We want a six-rotor crop-spraying drone for small growers with vineyards, terraces and wet fields that a tractor can't get into. It'll sell through the farm-supply dealers who carry our sprayers, about 300 a year, as a middle-priced product. Cost matters, but one that breaks down in spraying season loses us the dealer.

It carries 6 litres (6 kg) of liquid and sprays up to 2 L/min, spread across the line of flight, with no dripping once it's switched off. I want 12 minutes in the air per charge from a six-cell, 22.2 V lithium pack, because dealers already have those chargers. For gusts, total lift should be at least 1.8 times the loaded weight. Aim for 7.5 kg without battery and liquid. Ready to fly, it must fit in a 2 m circle. Packed for the van it must stand by itself on 600 x 600 mm of floor, under 1.2 m high, and one person must pack it by hand without tools. It has to take the standard flanged flat-fan tips that farms already use (15 mm flange, 8 mm across the flats). Tips block and propellers get broken, so both must be changeable at the edge of the field. Everything will meet pesticide, liquid fertiliser, dust and a light rinse. People will also set it down hard, so allow for 2 g with a full tank.

We're a small metalworking shop. Two fitters put these together at benches with hand tools, and nobody here works carbon fibre.

---

**What the loads come to**

I budget 16.7 kg at take-off: 8.7 kg of craft, 2 kg of battery and 6 kg of liquid. Hover then needs 16.7 x 9.81 / 6 = 27 N per rotor. I size every arm for 55 N, which gives 330 N in all, twice the weight. The landing case is 2 g on two feet: 164 N on each.

**Six rotors inside 2 m**

In a regular hexagon the rotors stand as far from their neighbours as from the centre. At 600 mm, propellers of 534 mm leave 66 mm between tips, and the craft measures about 1.73 m across. Hover power falls as the diameter grows. An 18 inch propeller would need about 1,800 x 534 / 457 = 2,100 W in loaded hover instead of 1,800 W, and the flight time has no room for that. A 24 inch one, 610 mm across, would hit its neighbour at this spacing.

**Packing it onto 600 mm of floor**

The arms must fold. Swung flat along the frame's sides, an arm's end would lie 428 mm from the centre, well outside the floor space. Folded down, it fails on height: the pin is 360 mm above the ground and the arm reaches 486 mm beyond it. So the arms fold up, 90° from their 3° rise, while the craft stands on its legs. Packed, it measures about 535 x 430 mm and 1,061 mm high.

This also places the tank. The folded blades come down to 157 mm above the deck, and a 100 mm tank stacked with a 74 mm battery would not fit under them. The tank sits between the legs and the battery lies on the deck.

**Hinge and lock**

Full thrust turns each arm about its pin with 55 x 0.438 = 24 N m. A lock 19.5 mm below the pin therefore carries 1,235 N. It is a hardened 420 stainless shank of 6.34 mm through both cheeks of the root and the arm's tongue: 20 MPa in double shear, and roughly 618 x 10 / 25 = 250 MPa in bending. Its M5 tip needs five turns by a 14 mm knob, then it draws out.

An unlocked arm must not drop on a hand. Six disc springs press two fibre washers with 1,950 N. At a friction of 0.29 and a mean radius of 3.6 mm, two faces give 4.1 N m, against an estimated 3.4 N m from a spray arm's weight. That is thin for fibre that gets wet, so the drag must be tested wet and discs added if an arm sinks. Flats on the pin's flange stop it turning with the arm and loosening its nut.

**Frame and arms without carbon**

The frame is two phenolic laminate plates 35 mm apart, 2 mm below and 3 mm above, with a milled 6061 root at each corner. A root's moment of about 25 N m becomes 670 N of pull in the floor and push in the deck, or 168 N for each M3 screw. The arms are 25 x 1 mm tubes of 6061. At the socket's mouth, 55 x 376 / 435 gives 48 MPa, and the tube itself bends by less than 3 mm.

**Rotors**

Each motor is a direct-drive outrunner of 340 rpm/V, which gives 0.028 N m per ampere. Full thrust at 5,200 rpm asks about 1.35 N m, against 1.4 N m at the controller's 50 A. Loaded hover asks about 0.67 N m, against 0.9 N m rated. The lower 688 bearing takes the 55 N pull, and the upper one slides on a wave washer. The propellers are glass-filled nylon, with hubs cored from below so that they mould without thick lumps.

**Getting liquid to the ground**

A boom would need a fold of its own, so a spray head hangs under each of the four side and tail arms. Four 110-015 tips pass 4 x 0.59 x √(2.2/3) = 2.0 L/min at 2.2 bar. The diaphragm pump moves 3 L/min freely, and its relief valve opens at 4.8 bar. At 1 cm³ a turn, 2.2 bar asks 0.035 N m before losses, and the motor is rated at 0.13 N m.

A sprung diaphragm in each head shuts at an estimated 0.45 bar. The liquid in the tank stands less than 0.1 m above the tips, only 0.01 bar, so it cannot open the valve. Each tip sits in a quarter-turn cap. The bodies' lugs are moulded at three different angles, so that every fan lies across the flight line whichever way its arm points.

**Tank and legs**

The tank is rotomoulded HDPE with 2.5 mm walls, notched for the legs and with a sump underneath. It rests on two rails welded between four legs of 18 x 2 mm tube. The feet stand 123 mm outside the legs, so a hard landing gives 164 x 123 / 363 = 56 MPa in the tube. Welding softens 6061, so that margin is modest.

**How 300 a year shapes the pieces**

- Plates and panels are routed flat, and tabs on the panels locate them in the plates' slots.
- Roots, sockets and motor mounts are milled, and round motor parts are turned. Neither needs a mould or die.
- Propellers, nozzle bodies and nozzle caps are injection moulded, with draft.
- Tank necks are turned with driving flats and spin-welded on.
- Covers are laser-cut, and legs are bent.

Motor windings and magnets, bearings, speed controllers, pump, flight controller, tips, fittings and battery are bought.

**Leads and hoses that survive folding**

The 16 Ah pack feeds a round power board between the plates. Each arm has a 60 A fuse and a keyed plug there. Its leads run through a bush in the root and then the tube. Behind the root the supply pair lies in a bow of four quarter turns, which gives out as the arm rises. The hoses run under the arms and bow round the roots for the same reason.

**Building and servicing**

Motors, arms and spray heads are built on the bench. The floor plate takes the board, arms and panels. The landing gear is welded and coated, then takes the pump and tank, and the frame is lowered into the legs. The loose deck gets its straps before it is screwed on. Propellers and battery go on last.

A tip comes off by hand, and a propeller with two screws. Threadlocker would need a fresh coat there and time to set, so these screws have a nylon locking patch. The patch wears, so each spare propeller comes with two new screws, and a 2 mm hex key lies in the craft's box. The power board is harder to reach: the deck has 30 screws.

**Check against the brief**

The changes and tests named here hold up release, lock switches, bay seals and the hinge drag test first; the model below has neither the switches nor the seals yet.

- 6 litres: not shown. An estimated 6.02 L fits below the filler's foot, with air above it, but a wall 0.1 mm thicker would use up that margin. The belly must be deepened before the mould is made, and the volume tested on a moulded tank.
- 2 L/min: calculated at 2.2 bar; to be tested with hose losses. Drip-free shut-off: to be tested.
- 12 minutes: to be tested. The pack's 355 Wh lasts 11.8 minutes at a steady 1,800 W. As the tank empties the mean is nearer 1,400 W, about 12 minutes with a fifth held back. If the test falls short, the craft needs a larger six-cell pack or less weight.
- Lift: 2.0 times the loaded weight by calculation; to be tested.
- 7.5 kg: missed. The groups add up to about 8.7 kg, with aluminium arms a large share. Carbon fibre tubes would save only about 0.2 kg, so will the buyer accept 8.7 kg? By calculation, lift allows for it; flight time does so only barely, and must be tested at that weight.
- 2 m circle: met, at 1.73 m. Packed size: met, at 535 x 430 mm on 600 x 600 mm, and 1,061 mm high against 1,200 mm. Packing by hand: met; five turns free each lock, and about 17 N at the motor lifts an arm.
- 22.2 V pack: met, with six cells. Standard tips: met; the cap takes the 15 mm flange in a 15.2 mm seat and the 8 mm flats in a slot of at least 8.1 mm. Field changes: met, for tips by hand and for propellers with the hex key and new screws.
- Chemicals and rinsing: missed in the electronics bay and by some screws and fittings, to be tested elsewhere. The bay is open beside its panels, and the board's varnish isn't in the model yet. The battery straps must be anchored on top of the deck, without slots, and all gaps closed against spray, those round the leads too, but for a shielded vent that the barometer needs. The board's heat must be tested after that. Fertiliser attacks the blackened steel deck and clamp screws and the brass hose fittings, so these must become stainless.
- 2 g landing: to be tested at the welds.
- Price: not costed; parts and hours must be priced at 300 a year before release.
- A season without breakdowns: not shown. The shielded motor bearings must become sealed ones, and motors, hinges and pump need an endurance run.

Some hazards stay open. Nothing senses a missing lock, and an unlocked arm rises at about 17 N, below hover thrust. Each root needs a switch that closes only with arm open and lock home, and no rotor may start until all six close. That safeguard is missed: the switch's place in the root, its seal and its leads to the flight controller have still to be worked out. The lock is a loose piece once drawn; it is kept in the empty fork. Play in lock and pin lets an arm lift 0.3°. Packed, the craft is top-heavy and tips at an estimated 20°, so a lashing strap for the van comes in its box. Pulling the battery plug is the only hard stop. That takes a hand under the rotors, so the transmitter needs a guarded switch at which the flight controller stops all six rotors; the model doesn't have it yet.

design.py (build123d, millimetres) builds the pieces and their assembly, and ends with product, the parts list, where each made piece names the folder of its shop programs. Its other words: bodies: what moves as one, the first standing still; joins: how the copies of a body hold; joints: a tree, each at 0 in the pose drawn; stops: copies that meet at the end of a range; springs: their two ends; cables: drawn only; order: each copy with the way it comes from, and how far; show: about six seconds of the product at work; bends: pressed aside as the other moves; carries: the load of its use; yearly: how many are made in a year; spec: the ratings, loads, sizes and flows of such a product; drives: what moves each axis; tools: tool points with their payload; balances: it walks, flies, swims or balances. Part 1 of 4:

FILE: design.py
"""Six-rotor crop sprayer with a 6 litre tank. The nose, with the two red motor mounts, points to +y."""

import functools
import math

from build123d import *


# ---- Fasteners: head diameter, head height, key; across flats, height
CAP_HEADS = {3: (5.5, 3, 2.5), 4: (7, 4, 3)}
BUTTON_HEADS = {3: (5.7, 1.65, 2), 4: (7.6, 2.2, 2.5), 5: (9.5, 2.75, 3), 6: (10.5, 3.3, 4)}
LOCK_NUTS = {3: (5.5, 2.4, 4), 4: (7, 3.2, 5)}
CLEAR, CLOSE = {3: 3.4, 4: 4.5}, 3.2  # ISO 273; the close M3 holes aim the arms
PITCH = {3: 0.5, 4: 0.7, 5: 0.8, 6: 1}
LEAD_IN = 0.5
TAP_DEPTH, TAP_DRILLED = 9, 11  # blind M3 holes

ARM_ANGLES = [0, 60, 120, 180, 240, 300]
SIDE_ANGLES = [a + 30 for a in ARM_ANGLES]
TAIL_SIDE, SOCKET_SIDE = 270, 210
SHEET, GAP, FLOOR_Z = 2, 35, 331
DECK_T = 3
INSIDE_Z = FLOOR_Z + SHEET
ROOF_Z = INSIDE_Z + GAP
DECK_Z = ROOF_Z + DECK_T
APOTHEM, PLATE_CORNER, PLATE_CORNER_R = 150, 158, 3
PANEL_W, PANEL_AT = 100, 146
TAB_W, TAB_PITCH, TAB_ROOT_R, TAB_SLOT = 12, 50, 1.1, (16.6, 2.2)
LAMP_SLOT, LAMP_SLOT_AT = (22, 7), (24, 21)
SPACER_R, SPACER_AF = 128, 5.5
GROMMET, WIDE_GROMMET, GROMMET_LIP, BUSH_LIP = (12, 8, 16), (16, 12, 21), 2, 1.5  # hole, bore, flange; the wide one passes the pump's plug
DECK_GROMMETS, FLOOR_GROMMET = [(26, 95), (-112, 34)], (131, 33)

# ---- Folding joint
PIN_R, PIN_UP, PIN_RISE, DIHEDRAL = 166, 27.5, 10, 3
FOLD = 90  # the arms fold upward to just past plumb, while the craft stands on its legs
ROOT_W, FORK_W, ROOT_POCKET_W, ROOT_BACK, ROOT_NOSE, ROOT_NOSE_R = 42, 23, 26, -30, 8, 6
SHOULDER, ROOT_WALL, ROOT_WAY = 7, 6, 14  # the wall stops the arm open and folded
ROOT_SCREWS = [(x, y) for x in (-26, -15) for y in (-17, 17)]
TONGUE_W, TONGUE_UNDER, TONGUE_HEEL_R = 22, -15, 9
TONGUE_IN = (ROOT_W - TONGUE_W) / 2  # from a cheek's outer face
# The pin's head passes the near cheek, and draws the tongue and its two fibre washers against the far one: 1950 N of disc springs give a drag of about 4 N m, which bears the arm's weight
PIN_D, PIN_PLAY, PIN_HEAD, PIN_THREAD, PIN_PAST = 5, 0.04, (9, 2), 8, 3
# Two flats on the head's flange lie in a slot of the near cheek, so that the pin can't turn with the arm; its nut is set with threadlocker
PIN_FLANGE, PIN_KEYED, KEY_W, KEY_DEPTH, KEY_BACK, KEY_PLAY = 13, 2.5, 10, 3, 4.5, 0.1
WASHER, WASHER_SEAT_D, DISC, DISCS, DISC_CONE = (5.3, 10, 1), 10.2, (5.2, 10, 0.5), 6, 0.06
WASHER_SEATS = {-1: WASHER[2] - (FORK_W - TONGUE_W) / 2, 1: WASHER[2]}
# The lock's ground shank passes both cheeks and the tongue, and bears the rotor's thrust in double shear. Its tip screws into a clinch nut while its knob presses a captive wave washer;
# five turns free it, it is drawn out, and it is kept in the empty fork while the arm is folded
LOCK_BORE, LOCK_PLAY, LOCK_THREAD, LOCK_TAPER, LOCK_PAST, LOCK_DRAW = 6.4, 0.06, 5, 1.5, 1.2, 36
LOCK_NUT, LOCK_WASHER = (8.7, 2, 0.9), (5.3, 10, 0.5)  # the nut's body, its height and its shank's length; DIN 137
LOCK_NECK, LOCK_STUB, KNOB_PRESS = (5.2, 1), 4, 0.02
LOCK_UP, LOCK_KNOB = 8, (14, 8)
SLEEVE_D, SLEEVE_FROM, SLEEVE_TO, SOCKET_DEPTH, SOCKET_PLAY = 29, 18, 62, 40, 0.1
SOCKET_WAY, WAY_MOUTH_R, LOOM, LOOM_FROM, LOOM_RISE = 9.1, 5, (8, 9), -5.5, 6.2  # the leads lie in a sleeve, over a rounded mouth and above the cross bolt
CROSS_BOLT_X, CROSS_HOLE = SLEEVE_TO - SOCKET_DEPTH / 2, 3.2

# ---- Arm and motor mount; x along the tube
TUBE_D, TUBE_WALL, ARM_L = 25, 1, 438
MOUNT_H, MOUNT_ROOF, COVER_T = 14, 3, 1.5
MOUNT_BOTTOM = COVER_T - MOUNT_H
CLAMP_FROM, BOX_FROM, BOX_TO = -72, -44, 48
MOUNT_PLAN, MOUNT_CORNER_R = [(BOX_FROM, 20), (-26, 32), (BOX_TO, 22)], 5
POCKET_PLAN, POCKET_R, POCKET_LAND_R = [(-41, 18), (-35, 21.5), (-19, 21.5), (-19, 28.8), (38, 21), (38, 11.5), (45.5, 11.5)], 4.2, 1.5
COVER_SCREWS = [(x, side * y) for x, y in ((-26, 26), (43, 16.5)) for side in (-1, 1)]
VENTS, VENT_FIRST, VENT_PITCH, VENT, VENT_DEPTH = 10, -15.5, 5.5, (17, 3), 4.5
NOSE_NOTCH, NOSE_NOTCH_FROM = (20, 5), 40
CLAMP_SLIT, CLAMP_SECTION = 1, [(19, 8), (11, MOUNT_H)]
CLAMP_SCREWS, CLAMP_SEAT, CLAMP_BORE = [(x, y) for x in (-65, -52) for y in (-15.5, 15.5)], 7.5, 6
CLAMP_CAP_L = BOX_FROM - CLAMP_FROM - 0.5
RIVET_X, RIVET_HOLE = -58.5, 3.3  # a blind rivet sets the mount upright on its tube
LEAD_HOLE, LEAD_R, AIR_HOLE, AIR_R = 10, 23, 8, 22
TUBE_FROM = SLEEVE_TO - SOCKET_DEPTH
TUBE_L = ARM_L + BOX_FROM - TUBE_FROM
ESC, ESC_X, ESC_SOCKETS = (50, 36, 7), 12, (12, 9)  # its sockets are at the far end, so that the cover can hang on its leads
PHASE_PLUG, SUPPLY_PLUG, PLUG_NOSE, PHASE_Y, SUPPLY_Y = (20, 8, 13), (15.5, 8, 13), 7, -8, 10.2  # MR60 and XT60
RED_ARMS, SPRAY_ARMS = [1, 2], [0, 3, 4, 5]

# ---- Motor, a 6215 outrunner; z from the mount's top
MOTOR_D, MOTOR_PCD, MOTOR_PILOT, BASE_H, BASE_VENTS = 69, 32, 22, 6, 4
BEARING_BORE, BEARING_D, BEARING_W, BEARING_RACE, BEARING_Z = 8, 16, 5, 10.6, (-2, 22)  # 688-ZZ
BEARING_TOP = BEARING_Z[1] + BEARING_W
STATOR_D, STATOR_H, STATOR_Z, STATOR_BORE, STATOR_HUB, SLOTS, END_TURNS = 62, 15, 11, 22, 37, 24, 3.5
POLES, AIR_GAP, RING_BORE, RING_Z = 28, 0.4, 66.6, (7, 29)
BASE_OUTSIDE = [(STATOR_BORE / 2 - 0.5, BEARING_TOP), (STATOR_BORE / 2, BEARING_TOP - 0.5), (STATOR_BORE / 2, STATOR_Z), (13, STATOR_Z), (13, BASE_H), (33.5, BASE_H)]
BASE_UNDERSIDE = [(MOTOR_PILOT / 2 - 0.4, BEARING_Z[0]), (MOTOR_PILOT / 2 - 0.03, BEARING_Z[0] + 0.4), (MOTOR_PILOT / 2 - 0.03, 0), (30, 0), (33.5, BASE_H - 1)]
BASE_WAY, BEARING_PRESS, BEARING_SLIDE = 13, 0.01, 0.01  # the lower bearing is pressed in and takes the thrust; the upper one slides on a wave washer
PRELOAD_WASHER, PRELOAD_H = (12.8, 15.6, 0.2), 0.9
BELL_UNDER, BELL_TOP, BELL_SEAT, BELL_SPIGOT = 31, 35, 37, 27
BELL_WINDOWS, BELL_WINDOW_D, BELL_WINDOW_R, BELL_NOTCHES, BELL_NOTCH = 6, 15, 22.5, 12, (3, 3, 28.5)
SHAFT_HEAD, SHAFT_PRESS, SHAFT_SCREW = (12, 2), 0.02, 5  # the press only centres the shaft; its head and the end screw take the thrust, and neither takes torque
HUB_D, HUB_PCD, ADAPTER_H, ADAPTER_FLOOR, PROP_BORE, PILOT_H, PROP_CAP_H = 27, 19, 15, 5, 10, 6, 3
ADAPTER_GROOVE = (25.4, 2, 2)  # diameter, height of its lower edge, width
PROP_HUB_H, PROP_SLEEVE, PROP_SLEEVE_HOLE = 7, (3.2, 5), 5.2
PROP_Z = BELL_SEAT + ADAPTER_H + PROP_HUB_H / 2
BLADE_ANGLES = [113, 90, 96, 91, 94, 82]
SPIN = [-1, 1, -1, 1, -1, 1]

# ---- Propeller, 21 x 7 inch: radius, chord, twist, thickness, sweep and height of the chord's middle
BLADE = [(4, 24, 0, 6.6, 0, -0.2), (14, 26, 0, 6.6, 0, -0.2), (26, 29, 9, 6.2, 0, -0.9), (38, 35, 17, 5.4, -1, -2.3), (55, 46, 21, 4.6, -2.5, -4.4), (75, 52, 19, 4.5, -3.5, -5.2),
         (100, 52, 16, 4.2, -3.5, -4.1), (130, 48, 12.5, 3.8, -3, -2.4), (160, 42, 10, 3.2, -2.5, -0.7), (190, 35, 8.5, 2.7, -2, 0.6), (220, 27, 7.5, 2.2, -2, 1.7),
         (245, 19, 6.5, 1.8, -2.5, 2.6), (260, 11, 6, 1.5, -3.5, 3.2), (267, 5, 6, 1.2, -4.5, 3.4)]
BLADE_LAND, BLADE_CROWN = 0.8, 0.8
ROOT_LANDS = {4: 6, 14: 6, 26: 4.6, 38: 3, 55: 1.2}  # toward the hub the edges thicken, to bear the blade's bending
BLADE_ARCH, ROOT_ARCHES = 0.04, {4: 0, 14: 0, 26: 0.01, 38: 0.025}  # as a share of the chord; with it a rotor gives 55 N at 5200 rpm
FLUTES, FLUTE_W, FLUTE_TO, FLUTE_UNDER, PROP_SKIN = [(0, 14), (5.3, 5.5), (9.8, -2)], 2.5, 48, 15, 2.8  # place across, and start; hub and roots are cored from below into ribs

# ---- Spray head; z from the cover's underside, x outward
HEAD_X, HEAD_SCREWS_Y, EAR_Y = -26, 5.5, 18
BRACKET_L, BRACKET_H, BRACKET_SECTION, BRACKET_R = 20, 20, [(10, 0), (23, -13)], 4
FEED_Z, FEED_THREAD, FEED_DROP, HEAD_SEAL = -14, 5, 4, (15, 1.15)
FLANGE_T, FLANGE_R, FLANGE_EAR_R, NECK_D, NECK_BORE, GUSSET = 4, 9.8, 5, 18, 11, (14, 9, 3.5)
VALVE_Z, VALVE_D, VALVE_PITCH, VALVE_FACE, VALVE_BACK = -46, 22, 1, 21, -10
CHAMBER_D, CHAMBER_BACK, SEAT_D, SEAT_BORE, SEAT_LIP = 16, -6, 8, 4, (5.6, 1.2)
BARREL_D, BARREL_BORE, BARREL_END, BARREL_ROOF, BARREL_NOSE = 20, 12.5, -85, -55.5, (18.2, 2)
# The anti-drip valve's seal is a diaphragm: the cap clamps its rim, the plunger holds its stud, and nothing slides in the liquid
VALVE_LIFT, DIAPHRAGM, DIAPHRAGM_STUD, STUD_HOLE, STUD_HOLE_L, RIM_SET, SEAT_SET = 1, (20.4, 1), (4, 3), 3.8, 3.5, 0.2, 0.15
VALVE_CAP_L, VALVE_CAP_MOUTH, SPRING_ROOM, PLUNGER_D = 29, 8.5, (16.4, 25), 12
VALVE_CAP_X = VALVE_FACE + DIAPHRAGM[1] - RIM_SET - VALVE_CAP_MOUTH
VALVE_CAP_OUTSIDE = [(9, VALVE_CAP_L), (12.5, 25), (14.8, 19), (15.5, 13), (15.5, 1), (14.5, 0)]
SEAL_Z = VALVE_FACE - VALVE_CAP_X - SEAT_SET
PLUNGER_NOSE, PLUNGER_FACE, PLUNGER_GUIDE, PLUNGER_STOP = SEAL_Z + DIAPHRAGM[1], 9, 16.1, 13.4
SPRING_SEAT, SPRING_D, SPRING_WIRE, SPRING_FREE = 15, 15.8, 1, 18.5  # 5.7 N on the diaphragm: it opens at 0.55 bar and shuts at 0.45
PLUNGER = [(PLUNGER_D / 2 - 0.6, VALVE_CAP_L + 1), (PLUNGER_D / 2 - 0.1, VALVE_CAP_L + 0.5), (PLUNGER_D / 2 - 0.1, SPRING_ROOM[1] - VALVE_LIFT), (PLUNGER_STOP / 2, SPRING_ROOM[1] - VALVE_LIFT),
           (PLUNGER_STOP / 2, SPRING_SEAT), (PLUNGER_GUIDE / 2, SPRING_SEAT), (PLUNGER_GUIDE / 2, PLUNGER_NOSE + 2), (PLUNGER_FACE / 2, PLUNGER_NOSE)]
NOZZLE_CAP_Z, NOZZLE_CAP_H, NOZZLE_GASKET, WING, CAP_BAND = -71, 25, 1.6, (21, 17, 22, 3.2), (14.2, 10)
# The cap is a quarter-turn bayonet. Its slot holds the tip's flats, and each body's lugs stand so that the fan lies across the line of flight
LUG, LUG_DOWN, LUG_PLAY, LUG_IN_CAP, CAP_TURN, CAP_BEARING = (12, 6, 3.5), 4.5, 0.3, -30, 90, 60  # reach, width, height
WINDOW_W, WINDOW_RAMP, DETENT = 17, 0.8, (-1.6, 0.2)  # the ramp squeezes the gasket; place and height of the ridge behind which a lug rests
LUG_ANGLES = [(CAP_BEARING + LUG_IN_CAP - ARM_ANGLES[k]) % 180 for k in SPRAY_ARMS]
TIP_GASKET_D = 18.7  # it sticks in the cap and keeps the tip there
TIP_Z, TIP_FLANGE, TIP_D, TIP_L, TIP_FLATS = BARREL_END - NOZZLE_GASKET, (15, 2.4), 12, 12.4, (8, 4.5)  # the standard flanged spray tip; across its flats, and where they begin

# ---- Landing gear
LEG_X, LEG_Y, LEG_D, LEG_WALL, LEG_SPLAY, LEG_BEND, LEG_BEND_R, LEG_TOE = 105, 110, 18, 2, 38, 50, 75, 126
FOOT_H, FOOT_EDGE, FOOT_STEM = 4, 2, 14
PLUG_FLANGE, PLUG_L, PLUG_PLAY, PLUG_R, PLUG_EAR_R, PLUG_SCREWS, LEG_SCREW_DOWN = 6, 20, 0.3, 11, 5, [(-24, -7), (-24, 7)], 10
LEG_TOP = FLOOR_Z - PLUG_FLANGE
KNEE_Z = FOOT_EDGE + (LEG_BEND_R + LEG_D / 2 - FOOT_EDGE) * math.sin(math.radians(LEG_BEND)) + (LEG_TOE + FOOT_H - FOOT_EDGE) * math.cos(math.radians(LEG_BEND))
LEG_SHANK = LEG_TOP - KNEE_Z
RAIL_W, RAIL_H, RAIL_WALL, RAIL_Z = 12, 15, 1.5, 212
RAIL_TOP, RAIL_UNDER = RAIL_Z + RAIL_H / 2, RAIL_Z - RAIL_H / 2
RAIL_VENT, RAIL_VENT_X = 3, -40  # a hole in each rail's underside lets the air out while both ends are welded shut, and drains it
RAIL_PAD, TANK_PAD, TANK_PAD_X, PAD_CORNER_R = (12, 170, 1.5), (20, 170, 14), 50, 2  # the tank's pads are squeezed to 10

# ---- Tank; z from its underside
TANK_Z = RAIL_TOP + RAIL_PAD[2]
TANK_X, TANK_Y, TANK_H, TANK_WALL, TANK_CORNER_R, TANK_EDGE_R, NOTCH_R = 118, 136, 100, 2.5, 12, 7, 11.5
# With its crowned nose, and a belly between the rails, the tank takes 6 litres below the filler's foot and keeps air above them
NOSE_FLANK, NOSE_FACE, NOSE_R = 128, (45, 162), 40
BELLY, BELLY_Y, BELLY_DEPTH, BELLY_R = (188, 166), -9, 23, 14
SUMP, OUTLET_D, OUTLET_END = [(44, -30), (16, -42)], 20, -54
FILLER_Y, FILLER_D, FILLER_TOP, SNOUT_W, SNOUT_TOP, SNOUT_CHIN, SNOUT_ROOT, SNOUT_EDGE_R = -182, 34, 107, 44, 90, 68, 40, 3
FILLER_CAP_D, FILLER_CAP_H, FILLER_CAP_TOP, FILLER_PITCH, GASKET_T, GASKET_SET = 40, 19, 3, 2, 2, 1.6
OUTLET_CAP_D, OUTLET_CAP_DEPTH, OUTLET_PITCH, TAIL_D, BARB_D, BARB_L, BARB_NECK, BARB_BORE = 25, 9, 1.5, 7, 7.8, 14, 8, 4.5
TANK_BLEND_R, SUMP_Z = 2.5, SUMP[-1][1]
FILLER_HOLE, FILLER_BORE, OUTLET_HOLE, OUTLET_BORE = 28, 25, 16, 12.4  # the threaded necks are turned, and spin-welded into these holes
FILLER_FLANGE, OUTLET_FLANGE, NECK_FLANGE_T, NECK_PRESS = (38, 35), (28, 24), 2, 0.08  # diameter, and across the flats that spin it
VENT_HOLE = 8  # a duckbill in the filler's cap lets air in as fast as the pump draws, and no liquid out

# ---- Pump, hoses and ties
PUMP_Z, PUMP_D, PUMP_MOTOR, PUMP_HEAD, RELIEF_END = 165, 46, (-25, 79), (-62, 48), -77
PUMP_HEAD_SCREWS, PUMP_FLANGE, RELIEF_THREAD = [(y, z) for y in (-19, 19) for z in (-19.5, 19.5)], 9, 10
PUMP_PORT, PUMP_FEET = (-45, -11), [(x, y) for x in (5, 55) for y in (-29, 29)]
PUMP_PLATE, PUMP_PLATE_X, PUMP_RUBBER, PUMP_FOOT_T = (66, 72, 2), 30, (12, 4), 3
PORT_D, PORT_PITCH = 9.73, 0.907  # G1/8
ELBOW_RISE, ELBOW_REACH, ELBOW_D, INLET_LEAN = 15, 23.5, 15, 40
FITTING_L, COLLAR_L, COLLAR_STEM = 16.5, 2.5, 4.5
HOSE_D, SUCTION_D, TEE_D, TEE_REACH = 6, 8, 11, 19
TIE_W, TIE_T, TIE_HEAD, TEE_TIE_AT = 2.5, 1, (4, 3, 4.5), 11
ARM_TIES, RAIL_TIES = [(76, 322)] * 3 + [(72, 82, 322)], (-67, 8)
HOSE_ROLL = [-15, 15, -75, 75]  # at the root each hose lies to the side of its Y piece, clear of the fork when the arm folds
SIDE_BOW, TAIL_BOW = [(-34, 106, 0), (9, 77, -5), (36, 20, -19)], [(3, 42, 18), (26, 43, 40)]  # out, aside and up from the root: the slack that folding takes
MAIN_TEE_X, TEE_DIP, Y_STEM, Y_PITCH = 50, 35, 20, 11
Y_PLACES = [(-1, 258, 250), (1, 335, 270)]  # side, bearing from the tail leg, height
HOSE_TIE_Z = 308  # where the side arms' hoses are tied to the tail legs

# ---- Battery and avionics
BATTERY, BATTERY_X, BATTERY_EDGE_R, BATTERY_PAD = (188, 64, 74), 14, 4, (170, 56, 2)
BATTERY_Z = DECK_Z + BATTERY_PAD[2]
STRAP_X, STRAP_W, STRAP_T, STRAP_SLOT, STRAP_LAP = 42, 20, 1.5, (24, 3), 38
DECK_SOCKETS, DECK_SOCKET, DECK_SOCKET_HOLE, SOCKET_NUT = [(-100, -10), (-90, 10)], (10, 13, 25), 10.2, (16, 5)
SOCKET_MOUTH, SOCKET_CAP_H = (7, 6), 3  # a rubber stopper shuts each socket
INLET_AT, INLET_BODY, INLET_FLANGE, INLET_SCREWS, PLUG_BODY, INLET_POLES = (-22, 24), (34, 16, 14), (52, 20, 3), 44, (34, 16, 24), 17  # the left arm's lock draws out under the plug
INLET_TAB_PITCH = 40  # the socket panel has a pair of tabs at each of the inlet's screws, which bear the pull of the plug
PANEL_TABS = [side * TAB_PITCH / 2 for side in (-1, 1)]
SOCKET_TABS = [*(INLET_AT[0] + side * INLET_TAB_PITCH / 2 for side in (-1, 1)), PANEL_TABS[1]]
MAST_Y, MAST_D, MAST_L, MAST_FOOT, MAST_PCD, MAST_SET_Z = 95, 5, 155, 10, 21, 20
MAST_FLAT, MAST_PIN, MAST_PIN_UP = (0.5, 6), (1.5, 8), 6  # a flat at the foot and a pin at the head aim the compass
MAST_BASE = [(5.5, 30), (6, 29.5), (6, 5), (14, 5), (14, 0)]
MAST_HEAD, MAST_HEAD_BORE = [(4, 0), (5, 12), (25, 15), (26, 17)], 11
MAST_HEAD_Z = DECK_Z + MAST_FOOT + MAST_L - MAST_HEAD_BORE
MAST_LEAD_D, MAST_LEAD_HOLE, MAST_LEAD_Y, MAST_TIE_Z = 3, 10, 12, MAST_HEAD_Z - 30  # the antenna's plug passes through the head
PUCK_D, PUCK_H = 55, 12
LAMP, LAMP_Z, RECEIVER, RECEIVER_X = (24, 26, 10), 354, (32, 24, 14), -135
SHORT_WHIP, LONG_WHIP, WHIP_EAR_R = (55, -146), (136, -28), 9
SMA_D, SMA_PITCH, SMA_HOLE, SMA_L, SMA_NUT = 6.35, 0.706, 6.5, 10, (8, 1.6)  # SMA, 1/4-36
BOARD_D, BOARD_T, BOARD_HOLE, BOARD_LIFT, STANDOFF_H = 144, 2, 3.2, 4, 10
BOARD_HOLES = [(x, y) for x in (-27, 27) for y in (-27, 27)]
BOARD_Z = INSIDE_Z + BOARD_LIFT
TRAY_Z = BOARD_Z + BOARD_T + STANDOFF_H
OUTLET_R, ARM_OUTLET, OUTLET_PIN_IN, OUTLET_PIN_HOLE, POLE_PITCH = 58, (15.5, 8.4, 17), 2, 2.7, 7.2  # an XT60 socket at the rim for each arm
TERMINAL_R, TERMINAL_PITCH, TERMINAL, TERMINAL_HOLE, TERMINAL_SCREW, LUG_WASHER = 56, 22, (13, 13, 8), 6.5, 6, (6.4, 12, 1.6)  # the battery's two screw terminals
HEADER_Y, HEADER_PITCH, DECK_HEADER_AT = 60, 3.96, (60, 150)  # the pump's header toward the nose, the controller's toward the tail, and the deck sockets'
TRAY, TRAY_R, DAMPER, CONTROLLER = 64, 5, (38, 52, 2), (39, 54, 13)
RADIO, RADIO_AT = (44, 26, 10), (98, 330)

UP = (Align.CENTER, Align.CENTER, Align.MIN)
DOWN = (Align.CENTER, Align.CENTER, Align.MAX)
CUT = Mode.SUBTRACT


def polar(radius, angle):
    return radius * math.cos(math.radians(angle)), radius * math.sin(math.radians(angle))


def circle_of(pcd, count, first=0):
    return [polar(pcd / 2, first + 360 * k / count) for k in range(count)]


def turned(points, frame):
    """Points of a local plan, in the plan of the frame's parent."""
    return [tuple((frame * Pos(*p)).position)[:2] for p in points]


def both_sides(half):
    return [*((x, -y) for x, y in half), *half[::-1]]


def half_section(points, plane=Plane.XZ):
    with BuildSketch(plane) as section:
        Polygon(*points, align=None)
    return section.sketch


def corners_at(sketch, points):
    return [v for v in sketch.vertices() if any(math.dist((v.X, v.Y), p) < 0.01 for p in points)]


def belt_round(circles):
    """The outline of a band drawn round circles (x, y, radius), listed anticlockwise."""
    normals = [math.degrees(math.atan2(b[1] - a[1], b[0] - a[0]) - math.acos((a[2] - b[2]) / math.dist(a[:2], b[:2]))) for a, b in zip(circles, circles[1:] + circles[:1])]
    with BuildSketch() as band:
        with BuildLine():
            arcs = [CenterArc(c[:2], c[2], normals[k - 1], (normals[k] - normals[k - 1]) % 360) for k, c in enumerate(circles)]
            for a, b in zip(arcs, arcs[1:] + arcs[:1]):
                Line(a @ 1, b @ 0)
        make_face()
    return band.sketch


# ---- Where the sub-assemblies stand
ROOTS = [Rot(0, 0, a) * Pos(PIN_R, 0, INSIDE_Z) for a in ARM_ANGLES]
SOCKET_ON_ROOT = Pos(0, 0, PIN_UP) * Rot(0, -DIHEDRAL, 0) * Pos(0, 0, -PIN_RISE)
ARMS = [root * SOCKET_ON_ROOT for root in ROOTS]
MOUNTS = [arm * Pos(ARM_L, 0, 0) for arm in ARMS]
MOTORS = [mount * Pos(0, 0, MOUNT_H) for mount in MOUNTS]
ROTORS = [motor * Rot(0, 0, a) for motor, a in zip(MOTORS, BLADE_ANGLES)]
HEADS = [MOUNTS[k] * Pos(HEAD_X, 0, -MOUNT_H) for k in SPRAY_ARMS]
FLIP, TO_X, TO_Y = Rot(180, 0, 0), Rot(0, 90, 0), Rot(-90, 0, 0)
VALVES = [head * Pos(VALVE_CAP_X, 0, VALVE_Z) * TO_X for head in HEADS]
INLETS = [head * Pos(-BRACKET_L / 2, 0, FEED_Z) * Rot(0, -90, 0) for head in HEADS]
TIES = [[ARMS[k] * Pos(x, 0, 0) * Rot(roll * (x < ARM_L / 2), 0, 0) for x in places] for k, roll, places in zip(SPRAY_ARMS, HOSE_ROLL, ARM_TIES)]
TAILWARD = [Rot(math.copysign(90, polar(1, a)[0]), 0, 0) for a in ARM_ANGLES]  # z points out of the side that faces the tail
LOCKS = [root * Pos(0, 0, LOCK_UP) * side * Pos(0, 0, ROOT_W / 2) for root, side in zip(ROOTS, TAILWARD)]
PINS = [root * Pos(0, ROOT_W / 2, PIN_UP) * TO_Y for root in ROOTS]
ESC_TOP, ESC_MOUTH = MOUNT_BOTTOM + ESC[2], ESC_X + ESC[0] / 2 - ESC_SOCKETS[0]
FACING_OUT, FACING_IN = (Plane((0, 0, 0), (0, side, 0), (side, 0, 0)).location for side in (1, -1))  # a plug's width lies level
ESC_MOUTHS = [Pos(ESC_MOUTH, y, ESC_TOP + ESC_SOCKETS[1] / 2) * FACING_IN for y in (PHASE_Y, SUPPLY_Y)]
PHASE_PLUGS, SUPPLY_PLUGS = ([mount * mouth for mount in MOUNTS] for mouth in ESC_MOUTHS)
CROSS_BOLTS = [arm * Pos(CROSS_BOLT_X, 0, 0) * side * Pos(0, 0, SLEEVE_D / 2) for arm, side in zip(ARMS, TAILWARD)]
NOZZLE_CAPS = [head * Pos(0, 0, NOZZLE_CAP_Z) * Rot(0, 0, CAP_BEARING - ARM_ANGLES[k]) for head, k in zip(HEADS, SPRAY_ARMS)]
PANELS = {a: Rot(0, 0, a + 90) * Pos(0, SHEET / 2 - PANEL_AT, INSIDE_Z) * Rot(90, 0, 0) for a in SIDE_ANGLES}
POWER_INLET = PANELS[SOCKET_SIDE] * Pos(*INLET_AT, SHEET)
LEGS = [Pos(sx * LEG_X, sy * LEG_Y, LEG_TOP) * Rot(0, 0, sy * (90 - sx * (90 - LEG_SPLAY))) for sx, sy in ((1, 1), (-1, 1), (-1, -1), (1, -1))]
TOE = Pos(LEG_BEND_R, 0, -LEG_SHANK) * Rot(0, -LEG_BEND, 0) * Pos(-LEG_BEND_R, 0, -LEG_TOE)
TANK = Pos(0, 0, TANK_Z)
FILLER = TANK * Pos(0, FILLER_Y, FILLER_TOP + GASKET_SET)
OUTLET = TANK * Pos(0, 0, OUTLET_END - GASKET_SET)
PUMP = Pos(0, LEG_Y, PUMP_Z)
PUMP_PLATE_Z = RAIL_UNDER - PUMP_PLATE[2]
PUMP_FOOT_Z = PUMP_PLATE_Z - PUMP_RUBBER[1] - PUMP_FOOT_T
ELBOWS = [PUMP * Pos(PUMP_PORT[0], side * PUMP_HEAD[1] / 2, PUMP_PORT[1]) * Rot(-90 * side, 0, 0) * Rot(0, 0, aim) for side, aim in ((-1, 270 - INLET_LEAN), (1, 0))]
TEE_OFF_LEG, TEE_OFF_RAIL = (LEG_D + TEE_D) / 2, (RAIL_H + TEE_D) / 2
TEE = Pos(MAIN_TEE_X, -LEG_Y, RAIL_Z - TEE_OFF_RAIL) * TO_X * Rot(0, 0, 90 - TEE_DIP)
Y_PIECES = [Pos(side * LEG_X, -LEG_Y, z) * Rot(0, 0, bearing - 90) * Pos(0, TEE_OFF_LEG) for side, bearing, z in Y_PLACES]
RADIO_PLACE = Rot(0, 0, RADIO_AT[1]) * Pos(RADIO_AT[0], 0, INSIDE_Z)
HOSE_TIES = [Pos(side * LEG_X, -LEG_Y, HOSE_TIE_Z) * Rot(0, 0, 90 - 90 * side) for side in (-1, 1)]
BOARD_TOP = BOARD_Z + BOARD_T
ARM_OUTLETS = [Rot(0, 0, a) * Pos(OUTLET_R + ARM_OUTLET[2], 0, BOARD_TOP + ARM_OUTLET[1] / 2) * FACING_OUT for a in ARM_ANGLES]
TERMINALS = [Rot(0, 0, SOCKET_SIDE) * Pos(TERMINAL_R, pole * TERMINAL_PITCH / 2, BOARD_TOP + TERMINAL[2]) for pole in (1, -1)]
CONTROLLER_Z = TRAY_Z + SHEET + DAMPER[2]

FRAME_SCREWS = [p for root in ROOTS for p in turned(ROOT_SCREWS, root)] + [polar(SPACER_R, a) for a in SIDE_ANGLES]
LEG_PLUG_SCREWS = [p for leg in LEGS for p in turned(PLUG_SCREWS, leg)]
MAST_SCREWS = turned(circle_of(MAST_PCD, 3, 90), Pos(0, MAST_Y))
TAB_SLOTS = [Rot(0, 0, a + 90) * Pos(x, -PANEL_AT) for a in SIDE_ANGLES for x in (SOCKET_TABS if a == SOCKET_SIDE else PANEL_TABS)]
STRAP_SLOTS = [Pos(sx * STRAP_X, sy * (BATTERY[1] + STRAP_T) / 2) for sx in (-1, 1) for sy in (-1, 1)]
MOTOR_SCREWS, ADAPTER_SCREWS, PROP_SCREWS = circle_of(MOTOR_PCD, 4, 45), circle_of(HUB_PCD, 4, 45), circle_of(HUB_PCD, 2)
VENT_X = [VENT_FIRST + k * VENT_PITCH for k in range(VENTS)]
AIR_HOLES = circle_of(2 * AIR_R, BASE_VENTS, 180)[1:]


# ---- Centre frame
def plate_outline(corner, ears=()):
    with BuildSketch() as outline:
        RegularPolygon(APOTHEM, 6, major_radius=False)
        RegularPolygon(corner, 6, major_radius=False, rotation=30, mode=Mode.INTERSECT)
        for at, radius in ears:
            with Locations(at):
                Circle(radius)
        fillet(outline.vertices().filter_by(lambda v: not any(abs(v.Y - at[1]) < 1e-6 and abs(v.X - at[0] - radius) < 1e-6 for at, radius in ears)), PLATE_CORNER_R - bool(ears))
    return outline.sketch


def top_outline():
    return plate_outline(PLATE_CORNER)


def bottom_outline():
    return plate_outline(PLATE_CORNER, [(tuple(leg.position)[:2], PLUG_R) for leg in LEGS] + [(SHORT_WHIP, WHIP_EAR_R)])


def make_top_plate():
    with BuildPart() as plate:
        extrude(top_outline(), DECK_T)
        with BuildSketch():
            with Locations(*TAB_SLOTS):
                SlotOverall(*TAB_SLOT)
        extrude(amount=DECK_T, mode=CUT)
        chamfer([edge for slot in plate.faces().sort_by(Axis.Z)[0].inner_wires() for edge in slot.edges()], LEAD_IN)
        with BuildSketch():
            with Locations(*STRAP_SLOTS):
                SlotOverall(*STRAP_SLOT)
        extrude(amount=DECK_T, mode=CUT)
        for places, d in ((FRAME_SCREWS + MAST_SCREWS, CLOSE), (DECK_GROMMETS, GROMMET[0]), (DECK_SOCKETS, DECK_SOCKET_HOLE)):
            with Locations(*places):
                Hole(d / 2)
    return plate.part


def make_bottom_plate():
    with BuildPart() as plate:
        extrude(bottom_outline(), SHEET)
        with BuildSketch():
            with Locations(*TAB_SLOTS):
                SlotOverall(*TAB_SLOT)
        extrude(amount=SHEET, mode=CUT)
        for places, d in ((FRAME_SCREWS + BOARD_HOLES, CLOSE), (LEG_PLUG_SCREWS, CLEAR[4]), ([FLOOR_GROMMET], WIDE_GROMMET[0]), ([SHORT_WHIP, LONG_WHIP], SMA_HOLE)):
            with Locations(*places):
                Hole(d / 2)
    return plate.part


def panel_outline(tabs=PANEL_TABS):
    with BuildSketch() as outline:
        with Locations((0, GAP / 2)):
            Rectangle(PANEL_W, GAP)
            with Locations(*((x, 0) for x in tabs)):
                Rectangle(TAB_W, GAP + 2 * SHEET)
        fillet(outline.vertices().filter_by(lambda v: abs(v.X) < PANEL_W / 2 - 1 and -1 < v.Y < GAP + 1), TAB_ROOT_R)
        chamfer(outline.vertices().group_by(Axis.Y)[0] + outline.vertices().group_by(Axis.Y)[-1], LEAD_IN)
    return outline.sketch


def make_side_panel():
    with BuildPart() as panel:
        extrude(panel_outline(), SHEET)
    return panel.part


def lamp_slot():
    with BuildSketch() as slot:
        with Locations(LAMP_SLOT_AT):
            RectangleRounded(*LAMP_SLOT, TAB_ROOT_R)
    return slot.sketch


def make_tail_panel():
    with BuildPart() as panel:
        extrude(panel_outline(), SHEET)
        extrude(lamp_slot(), SHEET, mode=CUT)
    return panel.part


def inlet_window():
    with BuildSketch() as window:
        with Locations(INLET_AT):
            RectangleRounded(INLET_BODY[0] + 0.4, INLET_BODY[1] + 0.4, 2)
    return window.sketch


INLET_HOLES = [(INLET_AT[0] + side * INLET_SCREWS / 2, INLET_AT[1]) for side in (-1, 1)]


def make_socket_panel():
    with BuildPart() as panel:
        extrude(panel_outline(SOCKET_TABS), SHEET)
        extrude(inlet_window(), SHEET, mode=CUT)
        with Locations(*INLET_HOLES):
            Hole(CLEAR[3] / 2)
    return panel.part


def tray_outline():
    with BuildSketch() as outline:
        RectangleRounded(TRAY, TRAY, TRAY_R)
    return outline.sketch


def make_controller_tray():
    with BuildPart() as tray:
        extrude(tray_outline(), SHEET)
        with Locations(*BOARD_HOLES):
            Hole(CLEAR[3] / 2)
    return tray.part


def make_power_board():
    with BuildPart() as board:
        Cylinder(BOARD_D / 2, BOARD_T, align=UP)
        with Locations(*BOARD_HOLES):
            Hole(BOARD_HOLE / 2)
        with Locations(*(tuple(at.position)[:2] for at in TERMINALS)):
            Hole(TERMINAL_HOLE / 2)
        with PolarLocations(OUTLET_R + OUTLET_PIN_IN, len(ARM_ANGLES)):
            with GridLocations(0, POLE_PITCH, 1, 2):
                Hole(OUTLET_PIN_HOLE / 2)
    return board.part


def pad(size):
    with BuildPart() as strip:
        with BuildSketch():
            RectangleRounded(*size[:2], PAD_CORNER_R)
        extrude(amount=size[2])
    return strip.part


def make_battery_pad():
    return pad(BATTERY_PAD)


def make_tank_pad():
    return pad(TANK_PAD)


def make_rail_pad():
    return pad(RAIL_PAD)


def make_damper():
    return pad(DAMPER)


# ---- Folding joint
def root_side():
    with BuildSketch() as side:
        with Locations((ROOT_BACK, 0)):
            Rectangle(ROOT_NOSE - ROOT_BACK, GAP, align=Align.MIN)
        fillet(side.vertices().group_by(Axis.X)[-1], ROOT_NOSE_R)
    return side.sketch


FORK_LEAD_IN = 1


def key_slot():
    """It holds the flats of the pin, and is open toward the nose."""
    with BuildSketch() as slot:
        with Locations(((ROOT_NOSE - KEY_BACK) / 2, PIN_UP)):
            SlotCenterToCenter(ROOT_NOSE + KEY_BACK, KEY_W)
    return slot.sketch


def make_hinge_root():
    with BuildPart() as root:
        extrude(Plane.XZ * root_side(), ROOT_W / 2, both=True)
        with Locations((-SHOULDER, 0, 0)):
            Box(GAP, FORK_W, GAP, align=(Align.MIN, Align.CENTER, Align.MIN), mode=CUT)
        with BuildSketch():
            Polygon(*both_sides([(ROOT_NOSE - FORK_LEAD_IN, FORK_W / 2), (ROOT_NOSE, FORK_W / 2 + FORK_LEAD_IN)]), align=None)
        extrude(amount=GAP, mode=CUT)
        with Locations((-SHOULDER - ROOT_WALL, 0, 0)):
            Box(GAP, ROOT_POCKET_W, GAP, align=(Align.MAX, Align.CENTER, Align.MIN), mode=CUT)
        with Locations(Pos(0, 0, GAP / 2) * TO_X):
            Hole(ROOT_WAY / 2)
        with Locations(Pos(0, 0, LOCK_UP) * TO_Y):  # either cheek takes the clinch nut, so the lock goes in from either side
            Hole(LOCK_BORE / 2)
        with Locations(Pos(0, ROOT_W / 2, PIN_UP) * TO_Y):
            CounterBoreHole(PIN_D / 2, PIN_HEAD[0] / 2, ROOT_W / 2)
        extrude(Plane.XZ.offset(-ROOT_W / 2) * key_slot(), KEY_DEPTH, mode=CUT)
        with Locations(*(Pos(x, y, GAP) for x, y in ROOT_SCREWS), *(Pos(x, y, 0) * FLIP for x, y in ROOT_SCREWS)):
            add(tapped_hole(3, TAP_DEPTH, TAP_DRILLED), mode=CUT)
    return root.part


def tapped_hole(d, depth, drilled):
    core = (d - PITCH[d]) / 2
    with BuildPart() as hole:
        revolve(half_section([(0, 0), (d / 2, 0), (d / 2, -depth), (core, -depth), (core, -drilled), (0, -drilled - 0.6 * core)]), Axis.Z)
    return hole.part


def tongue_side():
    """Back and top lean by the dihedral: the back lies flat on the root's wall when the arm is open, the top when it is folded."""
    with BuildSketch() as side:
        with Locations(Pos(0, PIN_RISE) * Rot(0, 0, -DIHEDRAL) * Pos(-SHOULDER, SHOULDER)):
            Rectangle(GAP, GAP, align=(Align.MIN, Align.MAX))
        with Locations((SLEEVE_FROM, TONGUE_UNDER)):
            Rectangle(GAP, GAP, align=(Align.MAX, Align.MIN), mode=Mode.INTERSECT)
        fillet(side.vertices().sort_by(Axis.Y)[-1], TONGUE_HEEL_R)
        fillet(side.vertices().sort_by(Axis.X)[0], 1)
    return side.sketch


LOCK_IN_TONGUE = tuple((SOCKET_ON_ROOT.inverse() * Pos(0, 0, LOCK_UP)).position)[::2]
SOCKET_BORE, WAY_RIM = TUBE_D + SOCKET_PLAY, SOCKET_WAY / 2 + WAY_MOUTH_R + 0.5
TONGUE_BACK = (TONGUE_UNDER - PIN_RISE) * math.tan(math.radians(DIHEDRAL)) - SHOULDER / math.cos(math.radians(DIHEDRAL))


def make_arm_socket():
    with BuildPart() as socket:
        extrude(Plane.XZ * tongue_side(), TONGUE_W / 2, both=True)
        r, bore, throat = SLEEVE_D / 2, SOCKET_BORE / 2, SOCKET_WAY / 2
        revolve(half_section([(SLEEVE_FROM, 0), (SLEEVE_FROM, r), (SLEEVE_TO - 0.5, r), (SLEEVE_TO, r - 0.5), (SLEEVE_TO, bore + 0.5), (SLEEVE_TO - 0.5, bore), (TUBE_FROM, bore), (TUBE_FROM, 0)]), Axis.X)
        with BuildSketch(Plane.XZ) as cable_way:
            Polygon((TONGUE_BACK, 0), (TUBE_FROM, 0), (TUBE_FROM, throat), (-SHOULDER, throat), (-SHOULDER, WAY_RIM), (TONGUE_BACK, WAY_RIM), align=None)
            fillet(corners_at(cable_way, [(-SHOULDER, throat)]), WAY_MOUTH_R)
        revolve(axis=Axis.X, mode=CUT)
        for side, seat in WASHER_SEATS.items():
            face = Pos(0, side * TONGUE_W / 2) * Rot(-90 * side, 0, 0)
            with Locations(Pos(0, 0, PIN_RISE) * face):
                CounterBoreHole(PIN_D / 2, WASHER_SEAT_D / 2, seat, TONGUE_W / 2)
            with Locations(Pos(LOCK_IN_TONGUE[0], 0, LOCK_IN_TONGUE[1]) * face):
                CounterSinkHole(LOCK_BORE / 2, LOCK_BORE / 2 + LEAD_IN, TONGUE_W / 2, 90)
        with Locations(Pos(CROSS_BOLT_X, 0, 0) * TO_Y):
            Hole(CROSS_HOLE / 2)
    return socket.part


PIN_END, PIN_R_SHANK, PIN_R_HEAD = -ROOT_W - PIN_PAST, (PIN_D - PIN_PLAY) / 2, (PIN_HEAD[0] - PIN_PLAY) / 2
PIN_SHANK = [(1.5, PIN_END - PIN_THREAD), (2, PIN_END - PIN_THREAD + 0.5), (2, PIN_END), (PIN_R_SHANK - 0.3, PIN_END), (PIN_R_SHANK, PIN_END + 0.3),
             (PIN_R_SHANK, -TONGUE_IN), (PIN_R_HEAD - 0.3, -TONGUE_IN), (PIN_R_HEAD, 0.3 - TONGUE_IN), (PIN_R_HEAD, -PIN_KEYED)]
PIN_RIM = [(PIN_FLANGE / 2, -PIN_KEYED), (PIN_FLANGE / 2, PIN_HEAD[1])]
PIN_RELIEF, PIN_FLATS = (3, 1.5), KEY_W - KEY_PLAY


def make_hinge_pin():
    with BuildPart() as pin:
        revolve(half_section([(0, PIN_SHANK[0][1]), *PIN_SHANK, *PIN_RIM, (0, PIN_HEAD[1])]), Axis.Z)
        with Locations((0, 0, PIN_END)):
            add(ring(PIN_RELIEF[0], PIN_D, -PIN_RELIEF[1]), mode=CUT)
        with Locations(*((0, side * (PIN_FLATS + PIN_FLANGE) / 2, -PIN_KEYED) for side in (-1, 1))):
            Box(PIN_FLANGE, PIN_FLANGE, PIN_KEYED + PIN_HEAD[1], align=UP, mode=CUT)
    return pin.part


LOCK_PITCH, LOCK_R, STUB_R = PITCH[LOCK_THREAD], (LOCK_BORE - LOCK_PLAY) / 2, (LOCK_STUB + KNOB_PRESS) / 2
LOCK_END, LOCK_RUN_OUT = -ROOT_W - LOCK_NUT[1] - LOCK_PAST, LOCK_NUT[2] + 2 * LOCK_PITCH - ROOT_W

KNOB_SEAT, KNOB_TOP, LOCK_SHOULDER = LOCK_WASHER[2], LOCK_WASHER[2] + LOCK_KNOB[1], LOCK_WASHER[2] - LOCK_NECK[1]
LOCK_TIP = [(LOCK_THREAD / 2 - LEAD_IN, LOCK_END), (LOCK_THREAD / 2, LOCK_END + LEAD_IN), (LOCK_THREAD / 2, LOCK_RUN_OUT), (LOCK_R, LOCK_RUN_OUT + LOCK_TAPER)]
LOCK_HEAD = [(STUB_R - 0.3, KNOB_TOP), (STUB_R, KNOB_TOP - 0.8), (STUB_R, KNOB_SEAT), (LOCK_NECK[0] / 2, KNOB_SEAT), (LOCK_NECK[0] / 2, LOCK_SHOULDER)]
KNOB_RIM = [(LOCK_KNOB[0] / 2 - 0.5, KNOB_SEAT), (LOCK_KNOB[0] / 2, KNOB_SEAT + 0.5), (LOCK_KNOB[0] / 2, KNOB_TOP)]


def make_lock_screw():
    with BuildPart() as lock:
        revolve(half_section([(0, LOCK_END), *LOCK_TIP, (LOCK_R, LOCK_SHOULDER), *LOCK_HEAD[::-1], (0, KNOB_TOP)]), Axis.Z)
    return lock.part


def make_lock_knob():
    with BuildPart() as knob:
        revolve(half_section([(0, KNOB_SEAT), *KNOB_RIM, (0, KNOB_TOP)]), Axis.Z)
        Hole(LOCK_STUB / 2)
    return knob.part


# ---- Arm
def make_arm_tube():
    with BuildPart() as tube:
        with BuildSketch(Plane.YZ):
            Circle(TUBE_D / 2)
            Circle(TUBE_D / 2 - TUBE_WALL, mode=CUT)
        extrude(amount=TUBE_L)
        with Locations(Pos(CROSS_BOLT_X - TUBE_FROM, 0, 0) * TO_Y):
            Hole(CROSS_HOLE / 2)
        with Locations((ARM_L + RIVET_X - TUBE_FROM, 0, 0)):
            Cylinder(RIVET_HOLE / 2, TUBE_D, align=UP, mode=CUT)
    return tube.part


def mount_plan():
    with BuildSketch() as plan:
        Polygon(*both_sides(MOUNT_PLAN), align=None)
        fillet(corners_at(plan, both_sides(MOUNT_PLAN[1:])), MOUNT_CORNER_R)
    return plan.sketch


def mount_pocket():
    lands = both_sides([POCKET_PLAN[2], POCKET_PLAN[5]])
    with BuildSketch() as pocket:
        Polygon(*both_sides(POCKET_PLAN), align=None)
        fillet(corners_at(pocket, [p for p in both_sides(POCKET_PLAN) if p not in lands]), POCKET_R)
        fillet(corners_at(pocket, lands), POCKET_LAND_R)
    return pocket.sketch


def clamp_section(side):
    """Half of the tube clamp, seen along the tube: the mount's (1) or the cap's (-1)."""
    half = [(CLAMP_SECTION[0][0], CLAMP_SLIT / 2), *CLAMP_SECTION]
    with BuildSketch() as section:
        Polygon(*[(y, side * z) for y, z in half + [(-y, z) for y, z in half[::-1]]][::side], align=None)
        Circle(TUBE_D / 2, mode=CUT)
    return section.sketch


def mount_flank(x):
    (x0, y0), (x1, y1) = MOUNT_PLAN[1:]
    return y0 + (y1 - y0) * (x - x0) / (x1 - x0)


def make_motor_mount():
    with BuildPart() as mount:
        extrude(Plane.XY.offset(MOUNT_BOTTOM) * mount_plan(), MOUNT_H - MOUNT_BOTTOM)
        extrude(Plane.YZ.offset(CLAMP_FROM) * clamp_section(1), BOX_FROM - CLAMP_FROM)
        extrude(Plane.XY.offset(MOUNT_BOTTOM) * mount_pocket(), MOUNT_H - MOUNT_ROOF - MOUNT_BOTTOM, mode=CUT)
        with Locations((NOSE_NOTCH_FROM, 0, MOUNT_BOTTOM)):
            Box(BOX_TO, *NOSE_NOTCH, align=(Align.MIN, Align.CENTER, Align.MIN), mode=CUT)
        with BuildSketch(*(Plane((x, side * (mount_flank(x) - VENT_DEPTH), 0), (0, 0, 1), (0, side, 0)) for x in VENT_X for side in (-1, 1))):
            SlotOverall(*VENT)
        extrude(amount=2 * VENT_DEPTH, mode=CUT)
        with Locations(Pos(BOX_FROM, 0, 0) * TO_X):
            Cylinder(GROMMET[0] / 2, 2 * MOUNT_ROOF, align=UP, mode=CUT)
        for places, d in (([(0, 0)], MOTOR_PILOT), ([(-LEAD_R, 0)], LEAD_HOLE), (AIR_HOLES, AIR_HOLE), (MOTOR_SCREWS, CLEAR[4]), (CLAMP_SCREWS, CLEAR[3]), ([(RIVET_X, 0)], RIVET_HOLE)):
            with Locations(*places):
                Hole(d / 2)
        with Locations(*((x, y, CLAMP_SEAT) for x, y in CLAMP_SCREWS)):
            Cylinder(CLAMP_BORE / 2, MOUNT_H, align=UP, mode=CUT)
        with Locations(*(Pos(x, y, MOUNT_BOTTOM) * FLIP for x, y in COVER_SCREWS)):
            add(tapped_hole(3, TAP_DEPTH, TAP_DRILLED), mode=CUT)
    return mount.part


def make_clamp_cap():
    with BuildPart() as cap:
        extrude(Plane.YZ.offset(CLAMP_FROM) * clamp_section(-1), CLAMP_CAP_L)
        with Locations(*CLAMP_SCREWS):
            Hole(3 / 2)
    return cap.part


HEAD_SCREWS = [(HEAD_X, side * HEAD_SCREWS_Y) for side in (-1, 1)]


def make_mount_cover():
    with BuildPart() as cover:
        extrude(mount_plan(), COVER_T)
        with Locations(*COVER_SCREWS, *HEAD_SCREWS):
            Hole(CLEAR[3] / 2)
    return cover.part


# ---- Motor and propeller
BASE_SEATS = [[(d / 2 + 0.3, face), (d / 2, face + way * 0.3), (d / 2, face + way * depth), (BASE_WAY / 2, face + way * depth)]
              for d, face, way, depth in ((BEARING_D + BEARING_SLIDE, BEARING_TOP, -1, BEARING_W + PRELOAD_H), (BEARING_D - BEARING_PRESS, BEARING_Z[0], 1, BEARING_W))]
BASE_HOLES = circle_of(2 * LEAD_R, BASE_VENTS, 180)


def make_motor_base():
    with BuildPart() as base:
        revolve(half_section([*BASE_OUTSIDE, *BASE_UNDERSIDE[::-1], *BASE_SEATS[1], *BASE_SEATS[0][::-1]]), Axis.Z)
        with Locations(*MOTOR_SCREWS):
            Hole(4 / 2)
        with Locations(*BASE_HOLES):  # one takes the phase leads, the others let in air from the mount's vents
            Hole(LEAD_HOLE / 2)
    return base.part


BELL_CROWN = [(HUB_D / 2, BELL_SEAT), (HUB_D / 2, BELL_TOP), (MOTOR_D / 2 - 1, BELL_TOP), (MOTOR_D / 2, BELL_TOP - 1)]
BELL_SKIRT = [(RING_BORE / 2 - 0.4, BELL_SPIGOT), (RING_BORE / 2 - 0.03, BELL_SPIGOT + 0.4), (RING_BORE / 2 - 0.03, RING_Z[1]), (MOTOR_D / 2, RING_Z[1])]
BELL_RECESS = [(STATOR_D / 2, BELL_SPIGOT), (STATOR_D / 2, BELL_UNDER), (BEARING_BORE / 2, BELL_UNDER)]


def make_motor_bell():
    with BuildPart() as bell:
        revolve(half_section([(BEARING_BORE / 2, BELL_SEAT), *BELL_CROWN, *BELL_SKIRT[::-1], *BELL_RECESS]), Axis.Z)
        with PolarLocations(BELL_WINDOW_R, BELL_WINDOWS):
            Hole(BELL_WINDOW_D / 2)
        width, depth, start = BELL_NOTCH
        with BuildSketch(Plane.XY.offset(BELL_TOP)):
            with PolarLocations(start + 5, BELL_NOTCHES, 180 / BELL_NOTCHES):
                SlotCenterToCenter(10, width)
        extrude(amount=-depth, mode=CUT)
        with Locations(*ADAPTER_SCREWS):
            Hole(3 / 2)
    return bell.part


SHAFT = [(BEARING_BORE / 2 - 0.3, BEARING_Z[0]), (BEARING_BORE / 2, BEARING_Z[0] + 0.3), (BEARING_BORE / 2, BELL_UNDER), ((BEARING_BORE + SHAFT_PRESS) / 2, BELL_UNDER + 0.3),
         ((BEARING_BORE + SHAFT_PRESS) / 2, BELL_SEAT), (SHAFT_HEAD[0] / 2 - 0.02, BELL_SEAT), (SHAFT_HEAD[0] / 2 - 0.02, BELL_SEAT + SHAFT_HEAD[1])]
SHAFT_TAP = (11, 14)


def make_motor_shaft():
    with BuildPart() as shaft:
        revolve(half_section([(0, SHAFT[0][1]), *SHAFT, (0, SHAFT[-1][1])]), Axis.Z)
        with Locations(Pos(0, 0, BEARING_Z[0]) * FLIP):
            add(tapped_hole(SHAFT_SCREW, *SHAFT_TAP), mode=CUT)
    return shaft.part


BELL_SPACER = (8.1, 10.5, BELL_UNDER - BEARING_TOP)


def make_bell_spacer():
    return ring(*BELL_SPACER)


ADAPTER = [(PROP_BORE / 2 - 0.6, ADAPTER_H + PILOT_H - 0.5), (PROP_BORE / 2 - 0.05, ADAPTER_H + PILOT_H - 1), (PROP_BORE / 2 - 0.05, ADAPTER_H), (HUB_D / 2, ADAPTER_H), (HUB_D / 2, 0)]
ADAPTER_RECESS, PROP_TAP = (SHAFT_HEAD[0], SHAFT_HEAD[1] + 0.2), (11, 12.5)


def make_prop_adapter():
    with BuildPart() as adapter:
        revolve(half_section([(0, ADAPTER[0][1]), *ADAPTER, (0, 0)]), Axis.Z)
        Cylinder(ADAPTER_RECESS[0] / 2, ADAPTER_RECESS[1], align=UP, mode=CUT)
        with Locations((0, 0, ADAPTER_GROOVE[1])):
            add(ring(ADAPTER_GROOVE[0], HUB_D + 1, ADAPTER_GROOVE[2]), mode=CUT)
        with Locations(*((x, y, ADAPTER_H) for x, y in ADAPTER_SCREWS)):
            CounterBoreHole(CLEAR[3] / 2, CLAMP_BORE / 2, ADAPTER_H - ADAPTER_FLOOR)
        with Locations(*((x, y, ADAPTER_H) for x, y in PROP_SCREWS)):
            add(tapped_hole(3, *PROP_TAP), mode=CUT)
    return adapter.part


PROP_CAP = [(HUB_D / 2 - 1, PROP_CAP_H), (HUB_D / 2, PROP_CAP_H - 1), (HUB_D / 2, 0)]


def make_prop_cap():
    with BuildPart() as cap:
        revolve(half_section([(0, PROP_CAP_H), *PROP_CAP, (0, 0)]), Axis.Z)
        with Locations(*PROP_SCREWS):
            Hole(CLEAR[3] / 2)
    return cap.part


def chord_point(station, share, hand):
    """The point of a blade's chord at that share of the way from the leading to the trailing edge."""
    _, chord, twist, _, sweep, height = station
    y, z = polar((0.5 - share) * chord, twist)
    return hand * (sweep + y), height + z


def blade_arch(station):
    return ROOT_ARCHES.get(station[0], BLADE_ARCH) * station[1]


def blade_section(station, hand):
    land = ROOT_LANDS.get(station[0], BLADE_LAND)
    belly, arch = 2.25 * (station[3] - land), 4 / 3 * blade_arch(station)
    with BuildSketch(Plane.YZ.offset(station[0])) as section:
        with BuildLine():
            back, face = (Bezier(*(Vector(chord_point(station, k / 3, hand)) + Vector(0, (0 < k < 3) * arch + side * (land / 2 + (k == 1) * share * belly)) for k in range(4)))
                          for side, share in ((1, BLADE_CROWN), (-1, 1 - BLADE_CROWN)))
            Line(back @ 0, face @ 0)
            Line(back @ 1, face @ 1)
        make_face()
    return section.sketch


def solid_propeller(hand):
    with BuildPart() as prop:
        blade = loft([blade_section(station, hand) for station in BLADE])
        add(blade.rotate(Axis.Z, 180))
        Cylinder(HUB_D / 2, PROP_HUB_H)
    return prop.part


def flutes_under(solid):
    with BuildPart() as flutes:
        with BuildSketch(Plane.XY.offset(-FLUTE_UNDER)):
            for y, start in FLUTES:
                with GridLocations(FLUTE_TO + start, 2 * y, 2, 2 if y else 1):
                    SlotOverall(FLUTE_TO - start, FLUTE_W)
        extrude(amount=FLUTE_UNDER + PROP_HUB_H, taper=DRAFT)
        add(solid.moved(Pos(0, 0, -PROP_SKIN)), mode=Mode.INTERSECT)
    return flutes.part


def propeller(hand):
    """Each is balanced on a mandrel before it is fitted, by sanding the heavier blade."""
    solid = solid_propeller(hand)
    with BuildPart() as prop:
        add(solid)
        add(flutes_under(solid), mode=CUT)
        Hole(PROP_BORE / 2)
        with Locations(*PROP_SCREWS):
            Hole(PROP_SLEEVE_HOLE / 2)
    return prop.part


def make_propeller_ccw():
    return propeller(1)


def make_propeller_cw():
    return propeller(-1)


# ---- Spray head
def bracket_section():
    half = [*BRACKET_SECTION, (BRACKET_SECTION[1][0], -BRACKET_H)]
    with BuildSketch() as section:
        Polygon(*((-y, z) for y, z in half), *half[::-1], align=None)
        fillet(section.vertices().group_by(Axis.Y)[1], BRACKET_R)
    return section.sketch


BRACKET_TAP = (7.5, 9)


def make_head_bracket():
    with BuildPart() as bracket:
        extrude(Plane.YZ * bracket_section(), BRACKET_L / 2, both=True)
        with Locations(Pos(0, 0, FEED_Z) * TO_X):
            Hole(FEED_THREAD / 2)
        with Locations((0, 0, -BRACKET_H)):
            Cylinder(FEED_DROP / 2, BRACKET_H + FEED_Z, align=UP, mode=CUT)
            Cylinder(HEAD_SEAL[0] / 2, HEAD_SEAL[1], align=UP, mode=CUT)
        with GridLocations(0, 2 * EAR_Y, 1, 2):
            Hole(3 / 2)
        with GridLocations(0, 2 * HEAD_SCREWS_Y, 1, 2):
            add(tapped_hole(3, *BRACKET_TAP), mode=CUT)
    return bracket.part


DRAFT = 0.6


def flange_plan():
    return belt_round([(0, 0, FLANGE_R), (0, EAR_Y, FLANGE_EAR_R), (0, 0, FLANGE_R), (0, -EAR_Y, FLANGE_EAR_R)])


def core_pin(d, length):
    """A drafted bore, d across at its mouth on z = 0, that runs to -z."""
    with BuildPart() as pin:
        Cone(d / 2 - length * math.tan(math.radians(DRAFT)), d / 2, length, align=DOWN)
    return pin.part


def valve_core():
    """The ring chamber round the valve's seat, and the bore inside the seat."""
    depth = VALVE_FACE - CHAMBER_BACK
    lean = depth * math.tan(math.radians(DRAFT))
    with BuildPart() as core:
        with Locations(Pos(VALVE_FACE, 0, VALVE_Z) * TO_X):
            add(core_pin(CHAMBER_D, depth))
        post = [(CHAMBER_BACK, 0), (CHAMBER_BACK, SEAT_D / 2 + lean), (VALVE_FACE - SEAT_LIP[1], SEAT_D / 2), (VALVE_FACE, SEAT_LIP[0] / 2), (VALVE_FACE, 0)]
        revolve(half_section([(x, VALVE_Z + r) for x, r in post]), Axis((0, 0, VALVE_Z), (1, 0, 0)), mode=CUT)
        with BuildSketch(Plane.XY.offset(VALVE_Z)):
            Polygon(*both_sides([(CHAMBER_BACK, SEAT_D / 2 - 0.2), (SEAT_D / 2, SEAT_D / 2 - 0.4)]), align=None)
        extrude(amount=-CHAMBER_D, mode=CUT)
        with Locations(Pos(VALVE_FACE, 0, VALVE_Z) * TO_X):
            add(core_pin(SEAT_BORE + 0.5, VALVE_FACE - CHAMBER_BACK + 0.5))
    return core.part
